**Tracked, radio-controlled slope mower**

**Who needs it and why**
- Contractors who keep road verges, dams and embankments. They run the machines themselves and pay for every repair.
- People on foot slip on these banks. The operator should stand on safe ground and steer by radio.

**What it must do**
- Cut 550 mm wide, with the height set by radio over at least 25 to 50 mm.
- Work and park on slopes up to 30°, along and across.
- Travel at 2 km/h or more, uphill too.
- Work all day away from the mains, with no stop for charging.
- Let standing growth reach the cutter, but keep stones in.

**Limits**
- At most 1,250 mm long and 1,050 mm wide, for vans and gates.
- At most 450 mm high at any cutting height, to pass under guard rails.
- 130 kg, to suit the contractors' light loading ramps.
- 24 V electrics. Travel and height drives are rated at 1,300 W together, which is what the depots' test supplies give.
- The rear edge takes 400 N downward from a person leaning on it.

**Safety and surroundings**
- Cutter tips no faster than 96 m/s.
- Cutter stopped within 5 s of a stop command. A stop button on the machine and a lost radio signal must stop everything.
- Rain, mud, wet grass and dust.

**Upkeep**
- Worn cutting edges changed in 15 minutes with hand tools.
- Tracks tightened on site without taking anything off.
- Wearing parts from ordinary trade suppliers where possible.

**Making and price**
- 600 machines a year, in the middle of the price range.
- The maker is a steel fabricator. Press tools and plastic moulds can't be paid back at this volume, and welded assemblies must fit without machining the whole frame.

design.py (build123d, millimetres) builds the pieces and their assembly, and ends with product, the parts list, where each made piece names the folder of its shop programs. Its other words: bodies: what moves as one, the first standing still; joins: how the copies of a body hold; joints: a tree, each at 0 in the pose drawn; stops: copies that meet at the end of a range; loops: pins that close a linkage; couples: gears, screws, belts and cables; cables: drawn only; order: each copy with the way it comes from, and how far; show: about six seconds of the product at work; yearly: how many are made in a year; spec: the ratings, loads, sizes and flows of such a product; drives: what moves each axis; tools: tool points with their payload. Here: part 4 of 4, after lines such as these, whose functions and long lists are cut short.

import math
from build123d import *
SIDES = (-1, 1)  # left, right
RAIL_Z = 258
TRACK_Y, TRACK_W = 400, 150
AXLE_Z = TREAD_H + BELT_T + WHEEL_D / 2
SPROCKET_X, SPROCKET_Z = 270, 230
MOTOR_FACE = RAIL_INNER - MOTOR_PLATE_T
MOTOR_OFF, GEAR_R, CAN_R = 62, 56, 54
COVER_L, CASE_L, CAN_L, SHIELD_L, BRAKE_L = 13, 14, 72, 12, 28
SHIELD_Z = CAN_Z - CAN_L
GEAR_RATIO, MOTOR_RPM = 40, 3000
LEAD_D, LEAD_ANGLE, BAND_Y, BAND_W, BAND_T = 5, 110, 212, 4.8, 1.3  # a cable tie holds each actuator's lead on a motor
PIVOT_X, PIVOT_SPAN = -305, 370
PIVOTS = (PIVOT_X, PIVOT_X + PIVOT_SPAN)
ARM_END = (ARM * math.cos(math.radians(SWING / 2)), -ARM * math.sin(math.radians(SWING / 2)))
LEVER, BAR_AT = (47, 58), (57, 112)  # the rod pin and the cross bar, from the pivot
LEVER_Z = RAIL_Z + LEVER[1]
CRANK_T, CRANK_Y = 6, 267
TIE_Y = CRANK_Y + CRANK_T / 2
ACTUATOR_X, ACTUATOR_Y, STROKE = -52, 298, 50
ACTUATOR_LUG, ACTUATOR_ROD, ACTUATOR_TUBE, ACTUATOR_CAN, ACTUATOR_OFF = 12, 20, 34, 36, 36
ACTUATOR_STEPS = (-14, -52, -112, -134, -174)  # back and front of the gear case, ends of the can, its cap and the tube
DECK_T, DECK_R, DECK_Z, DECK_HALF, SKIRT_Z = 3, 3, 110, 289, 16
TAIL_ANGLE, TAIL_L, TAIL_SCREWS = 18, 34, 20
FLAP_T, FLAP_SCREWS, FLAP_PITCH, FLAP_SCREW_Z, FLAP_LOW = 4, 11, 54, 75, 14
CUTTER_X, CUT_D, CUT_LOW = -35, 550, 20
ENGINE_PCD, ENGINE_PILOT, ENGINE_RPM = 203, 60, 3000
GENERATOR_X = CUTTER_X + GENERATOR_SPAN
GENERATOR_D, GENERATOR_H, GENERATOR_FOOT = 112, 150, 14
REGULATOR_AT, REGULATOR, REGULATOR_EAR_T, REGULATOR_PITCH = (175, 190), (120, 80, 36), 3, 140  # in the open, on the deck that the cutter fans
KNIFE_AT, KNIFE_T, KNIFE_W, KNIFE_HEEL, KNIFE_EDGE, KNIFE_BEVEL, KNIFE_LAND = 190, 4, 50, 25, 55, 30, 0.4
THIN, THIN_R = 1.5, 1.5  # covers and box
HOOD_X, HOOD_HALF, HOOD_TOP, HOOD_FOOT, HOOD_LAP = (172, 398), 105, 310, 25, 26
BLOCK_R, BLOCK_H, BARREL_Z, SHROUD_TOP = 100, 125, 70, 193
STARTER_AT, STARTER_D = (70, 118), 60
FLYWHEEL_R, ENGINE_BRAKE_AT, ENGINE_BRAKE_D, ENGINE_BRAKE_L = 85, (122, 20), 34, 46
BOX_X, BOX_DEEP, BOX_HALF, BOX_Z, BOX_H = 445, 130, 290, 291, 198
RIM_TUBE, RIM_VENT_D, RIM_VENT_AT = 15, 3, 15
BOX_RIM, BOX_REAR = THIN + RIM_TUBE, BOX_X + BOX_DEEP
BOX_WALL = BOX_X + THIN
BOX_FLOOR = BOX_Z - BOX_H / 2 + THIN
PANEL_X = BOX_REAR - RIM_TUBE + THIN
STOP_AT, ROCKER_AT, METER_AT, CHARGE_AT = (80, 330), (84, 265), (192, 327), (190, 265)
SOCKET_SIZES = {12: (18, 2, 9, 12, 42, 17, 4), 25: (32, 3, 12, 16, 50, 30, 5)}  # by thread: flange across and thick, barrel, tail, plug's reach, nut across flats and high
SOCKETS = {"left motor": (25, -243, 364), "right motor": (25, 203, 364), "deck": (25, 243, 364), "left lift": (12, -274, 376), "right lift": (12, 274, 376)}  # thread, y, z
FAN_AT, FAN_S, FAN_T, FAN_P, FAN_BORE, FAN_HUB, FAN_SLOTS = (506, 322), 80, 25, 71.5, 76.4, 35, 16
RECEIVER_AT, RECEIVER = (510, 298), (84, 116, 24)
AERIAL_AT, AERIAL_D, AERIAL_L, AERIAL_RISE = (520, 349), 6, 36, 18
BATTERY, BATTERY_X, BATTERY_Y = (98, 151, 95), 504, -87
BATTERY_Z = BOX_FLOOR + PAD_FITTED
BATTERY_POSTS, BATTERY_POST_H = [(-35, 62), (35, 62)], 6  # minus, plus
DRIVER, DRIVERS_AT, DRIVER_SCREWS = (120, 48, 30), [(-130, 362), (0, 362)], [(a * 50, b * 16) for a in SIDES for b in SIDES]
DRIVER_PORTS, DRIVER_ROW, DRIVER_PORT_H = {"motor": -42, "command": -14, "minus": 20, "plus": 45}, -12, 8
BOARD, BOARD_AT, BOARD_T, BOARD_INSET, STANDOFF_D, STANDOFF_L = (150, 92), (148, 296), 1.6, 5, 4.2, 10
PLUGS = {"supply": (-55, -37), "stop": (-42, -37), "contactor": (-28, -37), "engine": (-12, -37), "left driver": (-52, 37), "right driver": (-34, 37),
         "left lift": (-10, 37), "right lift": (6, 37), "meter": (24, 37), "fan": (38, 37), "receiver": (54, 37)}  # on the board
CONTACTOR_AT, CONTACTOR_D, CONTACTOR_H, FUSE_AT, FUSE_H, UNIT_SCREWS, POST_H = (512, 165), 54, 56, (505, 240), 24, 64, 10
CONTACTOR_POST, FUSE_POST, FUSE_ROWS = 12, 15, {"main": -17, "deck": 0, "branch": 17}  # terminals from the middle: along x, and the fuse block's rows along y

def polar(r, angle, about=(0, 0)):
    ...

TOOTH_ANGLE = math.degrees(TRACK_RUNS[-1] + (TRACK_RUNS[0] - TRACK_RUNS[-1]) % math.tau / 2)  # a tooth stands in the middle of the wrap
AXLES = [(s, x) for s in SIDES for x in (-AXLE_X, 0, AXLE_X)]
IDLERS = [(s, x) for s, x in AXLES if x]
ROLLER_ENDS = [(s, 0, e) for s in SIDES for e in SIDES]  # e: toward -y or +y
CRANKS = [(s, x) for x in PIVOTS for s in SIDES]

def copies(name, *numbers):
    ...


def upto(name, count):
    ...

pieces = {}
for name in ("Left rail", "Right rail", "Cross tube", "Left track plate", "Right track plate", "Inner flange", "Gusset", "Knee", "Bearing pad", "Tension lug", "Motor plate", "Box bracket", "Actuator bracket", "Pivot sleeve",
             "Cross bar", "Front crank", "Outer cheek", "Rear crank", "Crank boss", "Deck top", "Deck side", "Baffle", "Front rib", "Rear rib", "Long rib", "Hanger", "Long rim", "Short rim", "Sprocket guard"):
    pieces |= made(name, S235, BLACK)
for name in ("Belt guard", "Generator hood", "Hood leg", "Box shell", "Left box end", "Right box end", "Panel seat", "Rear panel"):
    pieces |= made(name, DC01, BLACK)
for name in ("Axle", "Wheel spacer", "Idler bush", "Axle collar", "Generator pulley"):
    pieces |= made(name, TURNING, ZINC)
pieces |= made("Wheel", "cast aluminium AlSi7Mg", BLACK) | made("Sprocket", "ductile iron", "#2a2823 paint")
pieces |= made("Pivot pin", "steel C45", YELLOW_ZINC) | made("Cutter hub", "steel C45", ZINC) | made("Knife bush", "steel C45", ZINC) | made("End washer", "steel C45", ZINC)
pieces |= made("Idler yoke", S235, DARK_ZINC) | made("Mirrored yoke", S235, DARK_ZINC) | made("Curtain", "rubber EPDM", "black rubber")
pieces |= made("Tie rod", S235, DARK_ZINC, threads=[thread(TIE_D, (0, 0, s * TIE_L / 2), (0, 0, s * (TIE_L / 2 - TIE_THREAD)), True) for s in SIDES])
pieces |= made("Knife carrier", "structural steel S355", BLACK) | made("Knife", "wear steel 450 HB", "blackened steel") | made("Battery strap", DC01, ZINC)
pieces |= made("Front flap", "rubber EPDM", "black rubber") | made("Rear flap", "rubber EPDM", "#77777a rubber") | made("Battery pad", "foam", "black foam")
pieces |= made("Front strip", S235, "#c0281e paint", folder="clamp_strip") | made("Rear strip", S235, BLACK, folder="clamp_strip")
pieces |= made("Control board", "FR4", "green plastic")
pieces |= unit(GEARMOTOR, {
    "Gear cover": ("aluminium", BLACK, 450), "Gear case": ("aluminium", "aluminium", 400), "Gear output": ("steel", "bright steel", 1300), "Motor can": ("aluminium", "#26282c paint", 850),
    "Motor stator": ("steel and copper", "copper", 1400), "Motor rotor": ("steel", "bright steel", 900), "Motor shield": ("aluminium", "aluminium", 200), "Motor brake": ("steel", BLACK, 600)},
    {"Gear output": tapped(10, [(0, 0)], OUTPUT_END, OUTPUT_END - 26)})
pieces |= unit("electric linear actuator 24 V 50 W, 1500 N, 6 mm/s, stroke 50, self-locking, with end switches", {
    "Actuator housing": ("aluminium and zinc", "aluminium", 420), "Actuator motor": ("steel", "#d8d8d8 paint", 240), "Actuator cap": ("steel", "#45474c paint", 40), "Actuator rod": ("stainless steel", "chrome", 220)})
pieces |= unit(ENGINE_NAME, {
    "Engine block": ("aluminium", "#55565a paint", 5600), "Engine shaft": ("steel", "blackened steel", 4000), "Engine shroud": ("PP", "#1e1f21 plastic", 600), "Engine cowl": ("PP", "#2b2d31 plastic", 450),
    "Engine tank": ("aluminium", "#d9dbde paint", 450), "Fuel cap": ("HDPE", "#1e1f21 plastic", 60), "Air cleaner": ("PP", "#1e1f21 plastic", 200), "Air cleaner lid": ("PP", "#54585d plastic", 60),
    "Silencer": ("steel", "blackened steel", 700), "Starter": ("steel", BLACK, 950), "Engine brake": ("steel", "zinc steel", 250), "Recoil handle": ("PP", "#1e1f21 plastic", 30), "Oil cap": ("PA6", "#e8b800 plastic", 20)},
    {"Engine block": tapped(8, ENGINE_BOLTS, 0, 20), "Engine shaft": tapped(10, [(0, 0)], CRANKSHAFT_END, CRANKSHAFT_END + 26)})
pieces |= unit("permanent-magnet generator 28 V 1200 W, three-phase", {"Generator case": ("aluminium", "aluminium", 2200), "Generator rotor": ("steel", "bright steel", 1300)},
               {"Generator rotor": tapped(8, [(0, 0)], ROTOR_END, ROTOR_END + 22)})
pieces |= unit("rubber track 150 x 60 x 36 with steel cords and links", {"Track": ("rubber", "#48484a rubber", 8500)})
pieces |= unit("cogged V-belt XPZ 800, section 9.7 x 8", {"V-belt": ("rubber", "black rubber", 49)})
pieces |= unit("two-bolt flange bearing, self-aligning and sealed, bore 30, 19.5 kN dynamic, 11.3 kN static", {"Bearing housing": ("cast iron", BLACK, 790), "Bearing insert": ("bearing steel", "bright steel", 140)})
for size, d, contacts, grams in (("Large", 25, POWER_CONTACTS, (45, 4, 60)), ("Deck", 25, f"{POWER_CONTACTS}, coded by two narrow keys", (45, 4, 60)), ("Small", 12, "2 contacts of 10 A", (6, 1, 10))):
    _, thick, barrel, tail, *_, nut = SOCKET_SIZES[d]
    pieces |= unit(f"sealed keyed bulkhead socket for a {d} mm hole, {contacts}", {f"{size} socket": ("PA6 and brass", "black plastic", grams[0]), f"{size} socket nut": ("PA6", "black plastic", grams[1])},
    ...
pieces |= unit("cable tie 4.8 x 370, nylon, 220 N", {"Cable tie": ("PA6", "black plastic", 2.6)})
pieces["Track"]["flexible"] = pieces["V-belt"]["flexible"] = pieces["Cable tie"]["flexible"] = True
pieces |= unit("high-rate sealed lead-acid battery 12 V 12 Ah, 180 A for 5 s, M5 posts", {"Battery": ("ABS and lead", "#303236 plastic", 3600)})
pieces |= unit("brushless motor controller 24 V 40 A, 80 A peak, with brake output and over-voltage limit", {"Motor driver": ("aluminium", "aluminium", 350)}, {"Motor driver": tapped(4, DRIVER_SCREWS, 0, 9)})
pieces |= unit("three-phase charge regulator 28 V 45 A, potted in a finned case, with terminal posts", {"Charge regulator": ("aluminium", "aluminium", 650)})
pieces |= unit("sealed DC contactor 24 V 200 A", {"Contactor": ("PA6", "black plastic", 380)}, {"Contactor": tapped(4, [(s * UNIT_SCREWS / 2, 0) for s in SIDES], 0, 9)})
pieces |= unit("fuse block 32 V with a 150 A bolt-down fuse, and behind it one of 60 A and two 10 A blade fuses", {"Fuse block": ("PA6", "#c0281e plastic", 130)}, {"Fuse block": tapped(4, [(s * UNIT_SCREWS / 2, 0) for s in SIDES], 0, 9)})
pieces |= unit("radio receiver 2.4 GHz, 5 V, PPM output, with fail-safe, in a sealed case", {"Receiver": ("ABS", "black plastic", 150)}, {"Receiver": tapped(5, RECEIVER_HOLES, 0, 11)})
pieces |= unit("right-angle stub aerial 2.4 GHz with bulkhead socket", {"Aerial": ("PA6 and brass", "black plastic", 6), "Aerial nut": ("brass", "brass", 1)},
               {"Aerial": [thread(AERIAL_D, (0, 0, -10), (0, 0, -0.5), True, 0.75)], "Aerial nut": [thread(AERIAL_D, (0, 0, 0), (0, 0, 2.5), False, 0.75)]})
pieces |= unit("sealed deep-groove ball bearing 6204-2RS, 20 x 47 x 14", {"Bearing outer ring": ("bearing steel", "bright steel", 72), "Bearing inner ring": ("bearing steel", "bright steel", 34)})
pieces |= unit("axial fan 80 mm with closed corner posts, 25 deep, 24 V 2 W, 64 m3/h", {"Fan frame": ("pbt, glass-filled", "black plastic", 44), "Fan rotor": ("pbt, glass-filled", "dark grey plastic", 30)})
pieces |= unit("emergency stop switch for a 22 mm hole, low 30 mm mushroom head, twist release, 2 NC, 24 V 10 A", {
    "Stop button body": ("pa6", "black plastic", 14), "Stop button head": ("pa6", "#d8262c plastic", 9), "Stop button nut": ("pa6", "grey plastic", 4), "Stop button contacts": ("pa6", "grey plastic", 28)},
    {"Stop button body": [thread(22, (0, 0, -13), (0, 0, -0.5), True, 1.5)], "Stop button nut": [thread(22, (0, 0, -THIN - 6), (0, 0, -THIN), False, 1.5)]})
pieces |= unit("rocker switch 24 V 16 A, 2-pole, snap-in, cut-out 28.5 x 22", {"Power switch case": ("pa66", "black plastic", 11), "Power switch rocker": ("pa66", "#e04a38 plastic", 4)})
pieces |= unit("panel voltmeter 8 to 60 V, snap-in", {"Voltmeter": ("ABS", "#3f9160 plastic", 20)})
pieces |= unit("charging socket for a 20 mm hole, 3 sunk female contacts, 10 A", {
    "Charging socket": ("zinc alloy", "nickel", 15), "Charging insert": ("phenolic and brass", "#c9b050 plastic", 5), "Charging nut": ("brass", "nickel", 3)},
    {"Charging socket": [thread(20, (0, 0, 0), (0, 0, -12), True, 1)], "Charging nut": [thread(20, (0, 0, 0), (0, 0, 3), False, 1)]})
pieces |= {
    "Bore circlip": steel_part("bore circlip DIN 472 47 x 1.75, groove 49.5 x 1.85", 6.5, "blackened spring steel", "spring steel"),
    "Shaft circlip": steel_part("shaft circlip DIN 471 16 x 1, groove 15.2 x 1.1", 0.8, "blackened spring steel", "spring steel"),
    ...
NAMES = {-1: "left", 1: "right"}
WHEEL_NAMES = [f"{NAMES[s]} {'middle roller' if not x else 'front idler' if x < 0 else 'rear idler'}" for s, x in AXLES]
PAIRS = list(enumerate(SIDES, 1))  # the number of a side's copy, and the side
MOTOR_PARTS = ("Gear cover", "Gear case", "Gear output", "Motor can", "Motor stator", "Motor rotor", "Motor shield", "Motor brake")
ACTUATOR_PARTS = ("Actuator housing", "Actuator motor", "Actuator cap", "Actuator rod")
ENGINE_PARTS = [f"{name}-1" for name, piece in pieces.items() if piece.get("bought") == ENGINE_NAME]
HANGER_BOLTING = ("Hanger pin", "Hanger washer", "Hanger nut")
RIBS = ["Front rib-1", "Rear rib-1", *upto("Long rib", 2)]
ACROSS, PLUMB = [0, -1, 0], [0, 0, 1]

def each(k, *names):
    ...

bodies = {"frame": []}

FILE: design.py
for k, name in enumerate(WHEEL_NAMES, 1):
    bodies[name] = each(k, "Wheel", "Bore circlip") + copies("Bearing outer ring", 2 * k - 1, 2 * k)
bodies["front crank"] = ["Cross bar-1", *upto("Pivot bush", 4)]
for k, s in PAIRS:
    side = NAMES[s]
    bodies["front crank"] += each(k, "Bar plug", "Front crank", "Outer cheek", "Crank boss", "Rod pin", "Pin clip", *HANGER_BOLTING)
    bodies[f"{side} sprocket"] = each(k, "Sprocket", "Gear output", "Bearing insert", "Shaft key", "End washer", "End bolt")
    bodies[f"{side} rotor"] = each(k, "Motor rotor")
    bodies[f"{side} rear crank"] = each(k, "Rear crank", "Fork pin") + each(k + 2, "Crank boss", "Pin clip", *HANGER_BOLTING) + copies("Pivot bush", 2 * k + 3, 2 * k + 4)
    bodies[f"{side} tie rod"] = each(k, "Tie rod", "Fork", "Fork nut") + each(k + 2, "Fork", "Fork nut")
    bodies[f"{side} actuator"] = each(k, *ACTUATOR_PARTS[:-1])
    bodies[f"{side} rod"] = each(k, "Actuator rod")
bodies |= {
    "deck": [*each(1, "Deck top", "Baffle", "Front flap", "Rear flap", "Curtain", "Front strip", "Belt guard", "Generator hood", "Generator case", "Charge regulator", "V-belt"), *RIBS, *upto("Deck side", 2),
             *upto("Hanger", 4), *upto("Rear strip", 2), *upto("Flap screw", 3 * FLAP_SCREWS), *upto("Flap nut", 3 * FLAP_SCREWS), *upto("Guard screw", 6), *upto("Guard nut", 6),
             *upto("Hood leg", 2), *upto("Hood screw", 4), *upto("Hood nut", 4), *upto("Regulator screw", 2), *upto("Regulator nut", 2),
             *upto("Engine bolt", 3), *upto("Generator bolt", 3), *upto("Generator nut", 3), *[part for part in ENGINE_PARTS if part != "Engine shaft-1"]],
    "cutter": [*each(1, "Engine shaft", "Cutter hub", "Knife carrier"), *each(3, "Shaft key", "End washer", "End bolt"), *upto("Carrier bolt", 4), *upto("Knife bush", 2), *upto("Knife screw", 2), *upto("Knife nut", 2)],
    "knife 1": ["Knife-1"], "knife 2": ["Knife-2"],
    "generator": each(1, "Generator rotor", "Generator pulley", "Pulley key", "Pulley washer", "Pulley bolt"),
    "fan": ["Fan rotor-1"], "stop button": ["Stop button head-1"], "power switch": ["Power switch rocker-1"]}


def joined(how, to, parts):
    return [[part, to, how] for part in parts]


joins = joined("weld", "Deck top-1", [*upto("Deck side", 2), "Baffle-1", *RIBS, *upto("Hanger", 4)]) + joined("weld", "Generator hood-1", upto("Hood leg", 2)) + joined("weld", "Cross tube-2", upto("Box bracket", 2))
for ends, plate in (("Deck side", "Baffle-1"), ("Deck side", "Front rib-1"), ("Long rib", "Baffle-1"), ("Long rib", "Front rib-1")):
    joins += joined("weld", plate, upto(ends, 2))
joins += joined("weld", "Rear rib-1", copies("Hanger", 3, 4))
joins += joined("weld", "Cross bar-1", upto("Front crank", 2) + upto("Outer cheek", 2)) + joined("press", "Cross bar-1", upto("Bar plug", 2))
for k, s in PAIRS:
    rail, plate = (f"{NAMES[s].title()} {name}-1" for name in ("rail", "track plate"))
    joins += joined("weld", rail, [*upto("Cross tube", 2), plate, f"Motor plate-{k}", *copies("Pivot sleeve", k, k + 2), *copies("Actuator bracket", 2 * k - 1, 2 * k)])
    joins += joined("weld", plate, [f"Inner flange-{k}", f"Bearing pad-{k}", *copies("Gusset", 2 * k - 1, 2 * k), *copies("Tension lug", 2 * k - 1, 2 * k)])
    joins += [[knee, to, "weld"] for knee in copies("Knee", 3 * k - 2, 3 * k - 1, 3 * k) for to in (rail, plate)] + [[f"Cable tie-{k}", f"Motor can-{k}", "tie"]]
    joins += [[f"Crank boss-{k}", f"Front crank-{k}", "weld"], [f"Crank boss-{k + 2}", f"Rear crank-{k}", "weld"]]
    joins += joined("press", plate, copies("Sprocket guard nut", 3 * k - 2, 3 * k - 1, 3 * k))
    joins += [[f"Pin clip-{k + 2 * n}", f"{pin}-{k}", "snap"] for n, pin in enumerate(("Rod pin", "Fork pin", "Bracket pin"))]
for k in range(1, len(AXLES) + 1):
    joins += joined("press", f"Wheel-{k}", copies("Bearing outer ring", 2 * k - 1, 2 * k)) + [[f"Bore circlip-{k}", f"Wheel-{k}", "snap"]]
for k in range(1, len(CRANKS) + 1):
    joins += joined("press", f"Crank boss-{k}", copies("Pivot bush", 2 * k - 1, 2 * k)) + [[f"Shaft circlip-{k}", f"Pivot pin-{k}", "snap"]]
joins += joined("weld", "Box shell-1", ["Left box end-1", "Right box end-1", *upto("Long rim", 2)]) + joined("press", "Box shell-1", upto("Box nut", 4) + upto("Standoff", 4))
for k, s in PAIRS:
    joins += [[f"Short rim-{k}", f"{NAMES[s].title()} box end-1", "weld"], [f"Panel seat-{k}", f"Long rim-{k}", "weld"], *joined("press", f"Panel seat-{k}", copies("Panel nut", k, k + 2, k + 4))]
joins += joined("press", "Deck top-1", upto("Guard nut", 6) + upto("Hood nut", 4) + upto("Regulator nut", 2))
joins += [["Battery pad-1", "Box shell-1", "glue"]]  # by its adhesive backing
joins += [["Charging insert-1", "Charging socket-1", "press"]] + joined("press", "Battery strap-1", upto("Strap nut", 2)) + joined("snap", "Rear panel-1", ["Power switch case-1", "Voltmeter-1"])


def hinge(name, on, at, axis=ACROSS, moves=None, **more):
    return {"name": name, "type": "hinge", "on": on, "moves": moves or name, "at": list(at), "axis": axis, **more}


def pin_at(x, offset, y):
    return [x + offset[0], y, RAIL_Z + offset[1]]


TRACK_SPEED = MOTOR_RPM / GEAR_RATIO * 6  # degrees a second: 2.7 km/h
joints = [hinge(name, "frame", (x, s * TRACK_Y, AXLE_Z)) for name, (s, x) in zip(WHEEL_NAMES, AXLES)]
joints += [hinge("front crank", "frame", (PIVOT_X, 0, RAIL_Z)), hinge("deck", "front crank", pin_at(PIVOT_X, ARM_END, 0))]
loops, couples, drives = [], [], []
for k, s in PAIRS:
    side = NAMES[s]
    joints += [
        hinge(f"{side} track", "frame", (SPROCKET_X, s * TRACK_Y, SPROCKET_Z), moves=f"{side} sprocket"),
        hinge(f"{side} rotor", "frame", (SPROCKET_X, s * MOTOR_FACE, SPROCKET_Z + MOTOR_OFF)),
        hinge(f"{side} rear crank", "frame", (PIVOTS[1], s * CRANK_Y, RAIL_Z)),
        hinge(f"{side} tie rod", "front crank", pin_at(PIVOT_X, LEVER, s * TIE_Y)),
        hinge(f"{side} actuator", "frame", (ACTUATOR_X, s * ACTUATOR_Y, LEVER_Z)),
        {"name": f"{side} lift", "type": "slide", "on": f"{side} actuator", "moves": f"{side} rod", "at": pin_at(PIVOT_X, LEVER, s * ACTUATOR_Y), "axis": [-1, 0, 0], "range": [0, STROKE]}]
    loops += [
        {"between": [f"{side} rod", "front crank"], "at": pin_at(PIVOT_X, LEVER, s * ACTUATOR_Y), "axis": ACROSS},
        {"between": [f"{side} tie rod", f"{side} rear crank"], "at": pin_at(PIVOTS[1], LEVER, s * TIE_Y), "axis": ACROSS},
        {"between": ["deck", f"{side} rear crank"], "at": pin_at(PIVOTS[1], ARM_END, s * CRANK_Y), "axis": ACROSS}]
    couples += [{"follows": f"{side} rotor", "drive": f"{side} track", "ratio": -GEAR_RATIO, "between": each(k, "Motor rotor", "Gear output"), "unit": True}]
    couples += [{"follows": name, "drive": f"{side} track", "between": [f"Wheel-{n}", f"Sprocket-{k}"], "belt": f"Track-{k}"} for n, name in enumerate(WHEEL_NAMES, 1) if name.startswith(side)]
    drives += [
        {"joint": f"{side} track", "by": each(k, "Motor stator", "Motor rotor"), "rated": 61, "peak": 150, "speed": TRACK_SPEED, "brake": True},
        {"joint": f"{side} lift", "by": each(k, "Actuator housing", "Actuator rod"), "rated": 1500, "peak": 1800, "speed": 6, "brake": True}]
joints += [
    hinge("cutter", "deck", (CUTTER_X, 0, DECK_Z), [0, 0, -1]),
    hinge("generator", "deck", (GENERATOR_X, 0, DECK_Z), [0, 0, -1]),
    *[hinge(f"knife {k}", "cutter", (CUTTER_X - s * KNIFE_AT, 0, CUT_LOW), PLUMB) for k, s in PAIRS],
    hinge("fan", "frame", (FAN_AT[0], BOX_HALF - FAN_T / 2, FAN_AT[1])),
    hinge("power switch", "frame", (PANEL_X, *ROCKER_AT), range=[-20, 0], holds_by=["Power switch case-1", "Power switch rocker-1"]),
    {"name": "stop button", "type": "slide", "on": "frame", "moves": "stop button", "at": [PANEL_X, *STOP_AT], "axis": [-1, 0, 0], "range": [0, 4], "holds_by": ["Stop button body-1", "Stop button head-1"]}]
couples += [{"follows": "generator", "drive": "cutter", "between": ["Generator pulley-1", "Cutter hub-1"], "belt": "V-belt-1"}]
drives += [{"joint": "cutter", "by": ["Engine block-1", "Engine shaft-1"], "rated": 12, "peak": 14, "speed": 6 * ENGINE_RPM, "brake": True}]  # 5 N m of brake and the engine's drag stop the knives in 2 s


# ---- Order of assembly; screws without a lock nut or a locking patch go in with medium threadlocker, and the lift's pins are greased
def put(parts, way=None, travel=60):
    return {"put": [parts] if isinstance(parts, str) else parts, **({"from": list(way), "travel": travel} if way else {})}


def steer(parts, *path):
    return {**put(parts), "path": [list(move) for move in path]}


def group(name, *steps):
    return {"group": name, "steps": list(steps)}


def toward(s):
    return (0, s, 0)


ABOVE, BELOW, FRONT, REAR = (0, 0, 1), (0, 0, -1), (-1, 0, 0), (1, 0, 0)
order = [put("Left rail-1"), put("Cross tube-1", FRONT), put("Cross tube-2", REAR), put("Right rail-1", toward(1)), put(upto("Box bracket", 2), REAR), put(upto("Actuator bracket", 4), ABOVE)]
for k, s in PAIRS:
    order += [put(copies("Pivot sleeve", k, k + 2), toward(s)), put(f"{NAMES[s].title()} track plate-1", toward(s)), put(copies("Sprocket guard nut", 3 * k - 2, 3 * k - 1, 3 * k), toward(-s), 30), put(f"Motor plate-{k}", toward(-s)), put(f"Bearing pad-{k}", toward(s)),
              put(f"Inner flange-{k}", BELOW), put(copies("Gusset", 2 * k - 1, 2 * k), toward(s), 150), put(copies("Knee", 3 * k - 2, 3 * k - 1, 3 * k), toward(-s)),
              put(copies("Tension lug", 2 * k - 1, 2 * k), toward(s), 40)]


def bearings(s, x):
    k = AXLES.index((s, x)) + 1
    return [put(f"Wheel-{k}"), *[put(each(n, "Bearing outer ring", "Bearing inner ring"), toward(s)) for n in (2 * k - 1, 2 * k)], put(f"Bore circlip-{k}", toward(s))]


def both_ends(name, k, travel=60):
    return [put(f"{name}-{2 * k - 1}", toward(-1), travel), put(f"{name}-{2 * k}", toward(1), travel)]


for k, s in PAIRS:
    order += [group(f"roller {k}", *bearings(s, 0), put(f"Axle-{k}", toward(s), 80), *both_ends("Wheel spacer", k)), put(f"@roller {k}", BELOW, 130),
              put(copies("Axle collar", 2 * k - 1, 2 * k), BELOW), *both_ends("Roller bolt", k)]
for k, (s, x) in enumerate(IDLERS, 1):
    way, back = (REAR, FRONT) if x > 0 else (FRONT, REAR)
    yoke = f"{'Mirrored' if s * x > 0 else 'Idler'} yoke-{SIDES.index(s) + 1}"
    order += [group(f"idler {k}", *bearings(s, x), *both_ends("Idler bush", k), put(yoke, back, 120)), put(f"@idler {k}", BELOW, 130),
              group(f"tensioner {k}", put(f"Tension screw-{k}"), put(f"Tension nut-{2 * k - 1}", back)), put(f"@tensioner {k}", way, 200), put(f"Tension nut-{2 * k}", back, 40),
              put(f"Axle collar-{k + len(ROLLER_ENDS)}", BELOW), put(f"Idler nut-{k}", toward(-s), 20), put(f"Idler bolt-{k}", toward(s), 130)]

for k, s in PAIRS:
    order += [steer(each(k, *MOTOR_PARTS), (0, -s * 160, 0), (0, 0, 200)), put(copies("Motor bolt", *range(4 * k - 3, 4 * k + 1)), toward(-s)),
              put(each(k, "Bearing housing", "Bearing insert"), toward(s), 120), put(copies("Bearing bolt", 2 * k - 1, 2 * k), toward(s)),
              put(f"Shaft key-{k}", (-s * math.cos(math.radians(72 - TOOTH_ANGLE)), 0, s * math.sin(math.radians(72 - TOOTH_ANGLE))), 20),
              put(f"Sprocket-{k}", toward(s), 100), put(f"End washer-{k}", toward(s)), put(f"End bolt-{k}", toward(s))]


def bushes(k, s):
    return [put(f"Pivot bush-{2 * k - 1}", toward(s), 20), put(f"Pivot bush-{2 * k}", toward(-s), 20)]


order += [group("front crank", put("Cross bar-1"), *[step for k, s in PAIRS for step in (
    put(f"Front crank-{k}", toward(s), 80), put(f"Outer cheek-{k}", toward(s)), put(f"Crank boss-{k}", toward(s)), *bushes(k, s), put(f"Bar plug-{k}", toward(s)))]), put("@front crank", ABOVE, 150)]
for k, s in PAIRS:
    order += [group(f"{NAMES[s]} rear crank", put(f"Rear crank-{k}"), put(f"Crank boss-{k + 2}", toward(s)), *bushes(k + 2, s)), put(f"@{NAMES[s]} rear crank", ABOVE, 150),
              put(copies("Pivot pin", k, k + 2), toward(s), 100), put(copies("Pivot washer", k, k + 2), toward(-s)), put(copies("Shaft circlip", k, k + 2), toward(-s))]

TAIL_UP = (math.sin(math.radians(TAIL_ANGLE)), 0, math.cos(math.radians(TAIL_ANGLE)))


def flap(k, rubber, strip, way, screws_from):
    row = range((k - 1) * FLAP_SCREWS + 1, k * FLAP_SCREWS + 1)
    return [put(rubber, way), put(strip, way), put(copies("Flap screw", *row), screws_from), put(copies("Flap nut", *row), [-v for v in screws_from], 20)]


order += [
    group("deck", put("Deck top-1"), put(upto("Guard nut", 6), ABOVE), put(upto("Hood nut", 4) + upto("Regulator nut", 2), BELOW),
          *[put(f"Deck side-{k}", toward(s)) for k, s in PAIRS], put(["Baffle-1", "Front rib-1"], BELOW, 120), put(upto("Long rib", 2), BELOW, 120), put(upto("Hanger", 4), ABOVE), put("Rear rib-1", ABOVE, 160),
          *flap(1, "Front flap-1", "Front strip-1", FRONT, FRONT), *flap(2, "Rear flap-1", "Rear strip-1", TAIL_UP, TAIL_UP), *flap(3, "Curtain-1", "Rear strip-2", REAR, FRONT),
          put("Charge regulator-1", ABOVE), put(upto("Regulator screw", 2), ABOVE),
          put(ENGINE_PARTS, ABOVE, 150), put(upto("Engine bolt", 3), BELOW, 120), put(each(1, "Generator case", "Generator rotor"), ABOVE, 300), put(upto("Generator bolt", 3), BELOW, 120), put(upto("Generator nut", 3), ABOVE, 200),
          put("Shaft key-3", REAR, 20), put("Cutter hub-1", BELOW, 120), put("Pulley key-1", REAR, 15), put("Generator pulley-1", BELOW, 120), put("Pulley washer-1", BELOW, 80), put("Pulley bolt-1", BELOW, 100),
          {"put": ["V-belt-1"], "in_place": "wound"},  # an endless belt, laid on with the generator slid forward
          put("Belt guard-1", BELOW, 120), put(upto("Guard screw", 6), BELOW, 120),
          group("cutter", put("Knife carrier-1"), put(upto("Knife", 2), BELOW), put(upto("Knife bush", 2), BELOW), put(upto("Knife screw", 2), BELOW), put(upto("Knife nut", 2), ABOVE)),
          put("@cutter", BELOW), put(upto("Carrier bolt", 4), BELOW), put("End washer-3", BELOW), put("End bolt-3", BELOW),
          group("hood", put("Generator hood-1"), put(upto("Hood leg", 2), BELOW)), put("@hood", ABOVE, 250), put(upto("Hood screw", 4), ABOVE, 250)),
    put("@deck", BELOW, 400)]
for k, s in PAIRS:
    order += [
        put(copies("Hanger washer", k, k + 2) + copies("Hanger nut", k, k + 2), BELOW, 40), steer(copies("Hanger pin", k, k + 2), (0, -s * 27, 0), (55, 0, 0), (0, 0, 200)),
        group(f"{NAMES[s]} tie rod", put(f"Tie rod-{k}"), put(f"Fork nut-{k}", FRONT), put(f"Fork-{k}", FRONT), put(f"Fork nut-{k + 2}", REAR), put(f"Fork-{k + 2}", REAR)),
        steer(f"@{NAMES[s]} tie rod", (0, 0, 25), (50, 0, 0), (0, 0, 100)), steer(each(k, *ACTUATOR_PARTS), (0, 0, 30.5), (45, 0, 0), (0, 0, 100)),
        put(each(k, "Rod pin", "Bracket pin"), toward(s), 80), put(f"Fork pin-{k}", toward(-s), 24), put(copies("Pin clip", k, k + 2, k + 4), ABOVE, 20)]
order += [{"put": [track], "in_place": "wound"} for track in upto("Track", 2)]  # endless tracks, levered on with the idlers slid in
for k, s in PAIRS:
    order += [put(f"Sprocket guard-{k}", toward(s)), put(copies("Sprocket guard screw", 3 * k - 2, 3 * k - 1, 3 * k), toward(s))]


def connectors(part):
    """The sockets, their nuts or their plugs, in the order of SOCKETS."""
    return [*upto(f"Large {part}", 2), f"Deck {part}-1", *upto(f"Small {part}", 2)]


OUT_OF_BOX = (150, 0, 0)
order += [
    group("box", put("Box shell-1"), put(upto("Box nut", 4), REAR, 150), put(upto("Standoff", 4), FRONT),
          *[step for k, _ in PAIRS for step in (group(f"rim {k}", put(f"Panel seat-{k}"), put(copies("Panel nut", k, k + 2, k + 4), FRONT), put(f"Long rim-{k}", REAR)), put(f"@rim {k}", REAR))],
          put("Left box end-1", toward(-1)), put("Right box end-1", toward(1)), put(upto("Short rim", 2), REAR),
          put(connectors("socket"), FRONT),
          *[steer(nut, (20, 0, 0), (0, -y / 4, BOX_Z - z), OUT_OF_BOX) for nut, (_, y, z) in zip(connectors("socket nut"), SOCKETS.values())],
          steer(each(1, "Fan frame", "Fan rotor"), (0, -20, 0), (0, 0, -20), OUT_OF_BOX), put(upto("Fan screw", 4), toward(1)), put(upto("Fan nut", 4), toward(-1), 15),
          put("Aerial-1", toward(-1), 20), put("Aerial nut-1", toward(1), 15), steer("Receiver-1", (0, 30, 0), (0, 0, -7), OUT_OF_BOX), put(upto("Receiver screw", 3), toward(-1)),
          steer(upto("Motor driver", 2), (20, 0, 0), (0, 0, -40), OUT_OF_BOX), put(upto("Driver screw", 8), FRONT),
          put("Control board-1", REAR, 150), put(upto("Board screw", 4), REAR, 150),
          steer(each(1, "Contactor", "Fuse block"), (0, 0, 38), OUT_OF_BOX), put(upto("Floor screw", 4), BELOW),
          steer("Battery pad-1", (0, 0, 40), OUT_OF_BOX), *[steer(battery, (0, 0, 33), OUT_OF_BOX) for battery in upto("Battery", 2)],
          group("strap", put("Battery strap-1"), put(upto("Strap nut", 2), ABOVE, 120)), steer("@strap", (0, 0, 37), OUT_OF_BOX), put(upto("Strap screw", 2), BELOW)),
    put("@box", REAR, 100), steer(upto("Box bolt", 4), (-55, 0, 0), (0, 0, 250)),
    put(connectors("plug"), FRONT, 30), {"put": upto("Cable tie", 2), "in_place": "tied"},
    group("panel", put("Rear panel-1"), put(each(1, "Stop button body", "Stop button head"), REAR), put("Stop button nut-1", FRONT), put("Stop button contacts-1", FRONT),
          put(each(1, "Power switch case", "Power switch rocker"), REAR), put("Voltmeter-1", REAR), put(each(1, "Charging socket", "Charging insert"), REAR), put("Charging nut-1", FRONT)),
    put("@panel", REAR, 100), put(upto("Panel screw", 6), REAR)]


# ---- Cables
def cable(d, finish, *corners):
    """A cable laid from corner to corner, with bends of three diameters' radius, and easier ones in the open. A corner that ends in a body's name moves with that body."""
    points, owners = [Vector(*c[:3]) for c in corners], [c[3] if len(c) > 3 else "frame" for c in corners]
    ways = [(b - a).normalized() for a, b in zip(points, points[1:])]
    legs = [(b - a).length for a, b in zip(points, points[1:])]
    through = [(owners[0], points[0], ways[0])]
    for owner, point, before, after, *near in zip(owners[1:], points[1:], ways, ways[1:], legs, legs[1:]):
        reach = max(3 * d * math.tan(math.radians(before.get_angle(after) / 2)), d, 0.45 * min(near) * (point.X < HOOD_X[1] - 50))
        through += [(owner, point - before * reach, before), (owner, point + after * reach, after)]
    through.append((owners[-1], points[-1], ways[-1]))
    return {"d": d, "finish": finish, "through": [[owner, [round(v, 1) for v in at], [round(v, 3) for v in way]] for owner, at, way in through]}


def port(k, name):
    y, z = DRIVERS_AT[k - 1]
    return (BOX_WALL + DRIVER[2] + DRIVER_PORT_H, y + DRIVER_PORTS[name], z + DRIVER_ROW)


def plug(name, x=BOX_X + STANDOFF_L + BOARD_T):
    return (x, BOARD_AT[0] + PLUGS[name][0], BOARD_AT[1] + PLUGS[name][1])

def post(s, pole, dx=0, dy=0, dz=0):
    x, y = BATTERY_POSTS[pole]
    return (BATTERY_X + x + dx, BATTERY_Y + s * BATTERY[1] / 2 + y + dy, BATTERY_Z + BATTERY[2] + BATTERY_POST_H + dz)


def into_socket(name, x):
    """The straight run from x inside the box to a socket's tail."""
    d, y, z = SOCKETS[name]
    return (x, y, z), (BOX_X + SOCKET_SIZES[d][3], y, z)


def from_plug(name, x):
    """The straight run from a plug's cord grip to x outside the box."""
    d, y, z = SOCKETS[name]
    return (BOX_X - SOCKET_SIZES[d][4], y, z), (x, y, z)


def to_motor(s):
    y = s * (MOTOR_FACE + SHIELD_Z - SHIELD_L / 2)
    x, z = polar(CAN_R + 1, math.radians(45), (SPROCKET_X, SPROCKET_Z + MOTOR_OFF))
    return (x + 30, y, z + 30), (x, y, z)


def along_motor(s):
    """Over a motor's can and along it, under the cable tie."""
    x, z = polar(CAN_R + LEAD_D / 2 + 0.1, math.radians(LEAD_ANGLE), (SPROCKET_X, SPROCKET_Z + MOTOR_OFF))
    return (295, s * (BAND_Y - 45), z + 30), (x, s * (BAND_Y - 32), z), (x, s * (BAND_Y + 26), z)


def to_actuator(s):
    return (ACTUATOR_X + ACTUATOR_STEPS[0], s * ACTUATOR_Y, LEVER_Z + ACTUATOR_OFF + 8, f"{NAMES[s]} actuator")


def on_deck(*corners):
    return [(*corner, "deck") for corner in corners]


RED, DARK = "red rubber", "black rubber"
FUSE_IN, FUSE_OUT, DECK_FUSE, CONTROL_FUSE, CHARGE_FUSE = (
    (FUSE_AT[0] + s * FUSE_POST, FUSE_AT[1] + FUSE_ROWS[row], BOX_FLOOR + FUSE_H + POST_H) for s, row in ((1, "main"), (-1, "main"), (1, "deck"), (-1, "branch"), (1, "branch")))
CONTACTOR_IN, CONTACTOR_OUT = ((CONTACTOR_AT[0] + s * CONTACTOR_POST, CONTACTOR_AT[1], BOX_FLOOR + CONTACTOR_H + POST_H) for s in SIDES)
RECEIVER_Y = THIN + RECEIVER[2] - BOX_HALF
REGULATOR_REAR, REGULATOR_SIDE, REGULATOR_Z = REGULATOR_AT[0] + REGULATOR[0] / 2, REGULATOR_AT[1] - REGULATOR[1] / 2, DECK_Z + 14
SOLENOID_X, GENERATOR_TERMINALS = CUTTER_X + STARTER_AT[0] + STARTER_D / 2 + 25, DECK_Z + GENERATOR_H + 9
ENGINE_BRAKE = (CUTTER_X + ENGINE_BRAKE_AT[0], ENGINE_BRAKE_AT[1] + ENGINE_BRAKE_D / 2, DECK_Z + BLOCK_H - ENGINE_BRAKE_L + 10)

# Rails. 24 V battery: two 12 V 12 Ah blocks in series, 150 A fuse; 25 mm2 up to the contactor and from the minus post.
#   24 V power, 80 A and 160 A peak: behind the 200 A contactor. Two drivers of 40 A and 80 A peak, each on its own 10 mm2 leads.
#   24 V deck, 60 A: behind its own fuse, ahead of the contactor. The generator's regulator (28 V, 45 A) and the starter.
#   24 V charging, 10 A: the socket, behind its own blade fuse.
#   24 V control, 10 A: behind the other blade fuse, the power switch and the board's fuse. Fan, voltmeter and the 5 V converter.
#   24 V safe, 7 A: behind the stop button. All relay coils, the contactor's coil, both actuators, and the solenoids of starter and engine brake.
#   5 V, 0.2 A: processor and receiver.
# Track motors, their Hall sensors and brakes: one driver and one 13 mm cable (3 x 6 mm2 and 7 signal cores) each; speed, direction and enable come from the board.
# Deck: one 13 mm cable (2 x 10 mm2, and 3 small cores that run on to the two solenoids). Its plug is keyed differently from the motors'.
# Actuators, with their own end switches: reversed together by relays K1 and K2. Starter solenoid K3, engine brake K4, contactor K5.
# On the board a lead's plug suits only a socket with its pin-out: supply JST NV, stop button Molex Mini-Fit Jr., contactor Molex Micro-Fit, lifts and engine JST VH, the rest JST XH.
# The stop button drops all relays: the contactor opens, the brakes of tracks and engine close, and the engine's brake earths the ignition. A broken lead or a loose plug stops the engine likewise.
# On a lost radio signal the processor is to do the same; its program is no part of this design.
# 9 mm leads are 25 mm2, 6 mm leads 10 mm2. Leads with several cores are drawn as one cable, and inside the box without their plugs and lugs
cables = [
    cable(9, DARK, post(-1, 1), post(-1, 1, -35, dz=6), post(1, 0, 35, dz=6), post(1, 0)),  # series link
    cable(9, RED, post(1, 1), post(1, 1, 4, 60, 2), (545, 200, 294), (*FUSE_IN[:2], 270), FUSE_IN),
    cable(9, RED, FUSE_OUT, (*FUSE_OUT[:2], 292), (*CONTACTOR_IN[:2], 292), CONTACTOR_IN),
    cable(6, RED, CONTACTOR_OUT, (*CONTACTOR_OUT[:2], 318), (508, 135, 355), (508, 45, 352), port(2, "plus")),
    cable(6, RED, CONTACTOR_OUT, (534, 160, 300), (542, 130, 358), (542, -50, 358), (515, -85, 346), port(1, "plus")),
    cable(9, DARK, post(-1, 0), (538, -119, 310), (526, -119, 378), port(1, "minus")),
    cable(6, DARK, port(1, "minus"), (504, -106, 374), (504, 20, 374), port(2, "minus")),
    cable(11, DARK, port(1, "motor"), (524, -172, 350), *into_socket("left motor", 524)),
    cable(11, DARK, port(2, "motor"), (528, -42, 362), *into_socket("right motor", 528)),
    cable(6, RED, DECK_FUSE, (*DECK_FUSE[:2], 335), *into_socket("deck", 495)),
    cable(6, DARK, port(1, "minus"), (514, -112, 382), (514, 215, 382), *into_socket("deck", 488)),
    cable(4, DARK, plug("engine"), plug("engine", 480), (480, 236, 268), *into_socket("deck", 480)),
    cable(4, DARK, plug("left lift"), plug("left lift", 490), (490, 138, 382), (490, -235, 382), *into_socket("left lift", 490)),
    cable(4, DARK, plug("right lift"), plug("right lift", 478), (478, 154, 382), (478, 250, 382), *into_socket("right lift", 478)),
    cable(13, DARK, *from_plug("left motor", 362), *to_motor(-1)),
    cable(13, DARK, *from_plug("right motor", 372), *to_motor(1)),
    cable(LEAD_D, DARK, *from_plug("left lift", 365), *along_motor(-1), (195, -256, 360), (83, -258, 357), (-10, -282, 378), to_actuator(-1)),
    cable(LEAD_D, DARK, *from_plug("right lift", 365), *along_motor(1), (225, 268, 366), (160, 294, 322), (0, 296, 390), to_actuator(1)),
    cable(13, DARK, *from_plug("deck", 346), (372, 165, 240), *on_deck((325, 215, REGULATOR_Z), (REGULATOR_REAR, 215, REGULATOR_Z))),  # its loop follows the lift
    cable(11, DARK, *on_deck((GENERATOR_X + 25, 20, GENERATOR_TERMINALS), (GENERATOR_X + 25, 82, GENERATOR_TERMINALS), (200, 82, 175), (135, 82, REGULATOR_Z), (135, REGULATOR_SIDE, REGULATOR_Z))),  # three phases
    *[cable(d, finish, *on_deck((x, REGULATOR_SIDE, REGULATOR_Z + 10), (x, y, REGULATOR_Z + 22), (140, y, z), (SOLENOID_X, y, z)))
      for d, finish, x, y, z in ((6, RED, 222, 128, 192), (6, DARK, 200, 136, 178), (4, DARK, 180, 144, 166))],  # starter
    cable(4, DARK, *on_deck((SOLENOID_X, 126, 170), (112, 120, 172), (ENGINE_BRAKE[0] + 8, 70, ENGINE_BRAKE[2]), ENGINE_BRAKE)),
    cable(3, RED, CONTROL_FUSE, (*CONTROL_FUSE[:2], 262), (505, 250, 305), (515, 190, 306), (512, 110, 284), (516, 90, 270), (PANEL_X - 26, 89.5, 270)),  # power switch
    cable(3, RED, (PANEL_X - 26, 89.5, 260), (515, 90, 260), (510, 107, 229), (496, 106, 257), plug("supply")),
    cable(3, DARK, plug("supply"), (478, 96, 262), (478, 88, 320), (500, 66, 328), (502, 24, 332), (498, 20, 350), port(2, "minus")),
    cable(4, DARK, (PANEL_X - 47, 85, 325), (498, 92, 325), (494, 125, 300), (492, 106, 259), plug("stop")),
    cable(3, DARK, plug("contactor"), plug("contactor", 488), (490, 120, 230), (CONTACTOR_AT[0], 120, 228), (CONTACTOR_AT[0], CONTACTOR_AT[1] - CONTACTOR_D / 2, 228)),
    cable(3, DARK, plug("fan"), plug("fan", 486), (488, 235, 346), (476, BOX_HALF - THIN - FAN_T, 348)),
    cable(3, DARK, plug("meter"), plug("meter", 495), (505, 215, 322), (520, *METER_AT), (PANEL_X - 20, *METER_AT)),
    cable(3, DARK, plug("receiver"), plug("receiver", 505), (552, 215, 368), (552, -225, 368), (545, -245, 338), (545, RECEIVER_Y, 338)),
    cable(2, DARK, (AERIAL_AT[0], 10 - BOX_HALF, AERIAL_AT[1]), (AERIAL_AT[0], -254, AERIAL_AT[1]), (AERIAL_AT[0], -254, 322), (AERIAL_AT[0], RECEIVER_Y, 322)),  # aerial
    cable(3, DARK, plug("left driver"), (492, 96, 336), (492, -120, 338), (502, -144, 350), port(1, "command")),
    cable(3, DARK, plug("right driver"), (502, 114, 340), (503, 14, 341), (504, -14, 352), port(2, "command")),
    cable(3, RED, (PANEL_X - 14, 194.8, 267.8), (536, 200, 262), (542, 257, 258), (522, 257, 250), CHARGE_FUSE),  # charging socket
    cable(3, DARK, (PANEL_X - 14, 185.2, 267.8), (536, 184, 276), (553, 135, 285), (553, 115, 352), (553, 40, 352), (516, 16, 346), port(2, "minus"))]

product = {
    "name": "Tracked radio-controlled slope mower",
    "yearly": 600,
    "pieces": pieces, "bodies": bodies, "joins": joins, "joints": joints, "loops": loops, "couples": couples, "drives": drives,
    "stops": [{"joint": "stop button", "at": 4, "between": ["Stop button head-1", "Stop button body-1"]}],
    "tools": [{"on": "Knife carrier-1", "at": [CUTTER_X, 0, CUT_LOW], "payload_kg": 0}],
    "cables": cables,
    "order": order,
    "show": [
        {"move": {"left lift": STROKE, "right lift": STROKE, "cutter": 720}, "seconds": 1.5},
        {"move": {"left track": 360, "right track": 360, "cutter": 2160}, "seconds": 2, "steady": True},
        {"move": {"left lift": 0, "right lift": 0, "cutter": 2880}, "seconds": 1.2},
        {"move": {"left track": 180, "right track": 540, "cutter": 3960}, "seconds": 1.5, "steady": True}],
    "spec": {"size": [1100, 950, None], "grams": 130000, "volts": 24, "watts": 1300,
             "loads": [*[{"on": f"Knife bush-{k}", "newtons": 3200, "way": [-s, 0, 0]} for k, s in PAIRS], {"joint": "left track", "newton_metres": 150},
                       {"on": "Box shell-1", "newtons": 400, "way": [0, 0, -1], "at": [BOX_REAR - RIM_TUBE / 2, 0, BOX_Z + BOX_H / 2]}]},
}
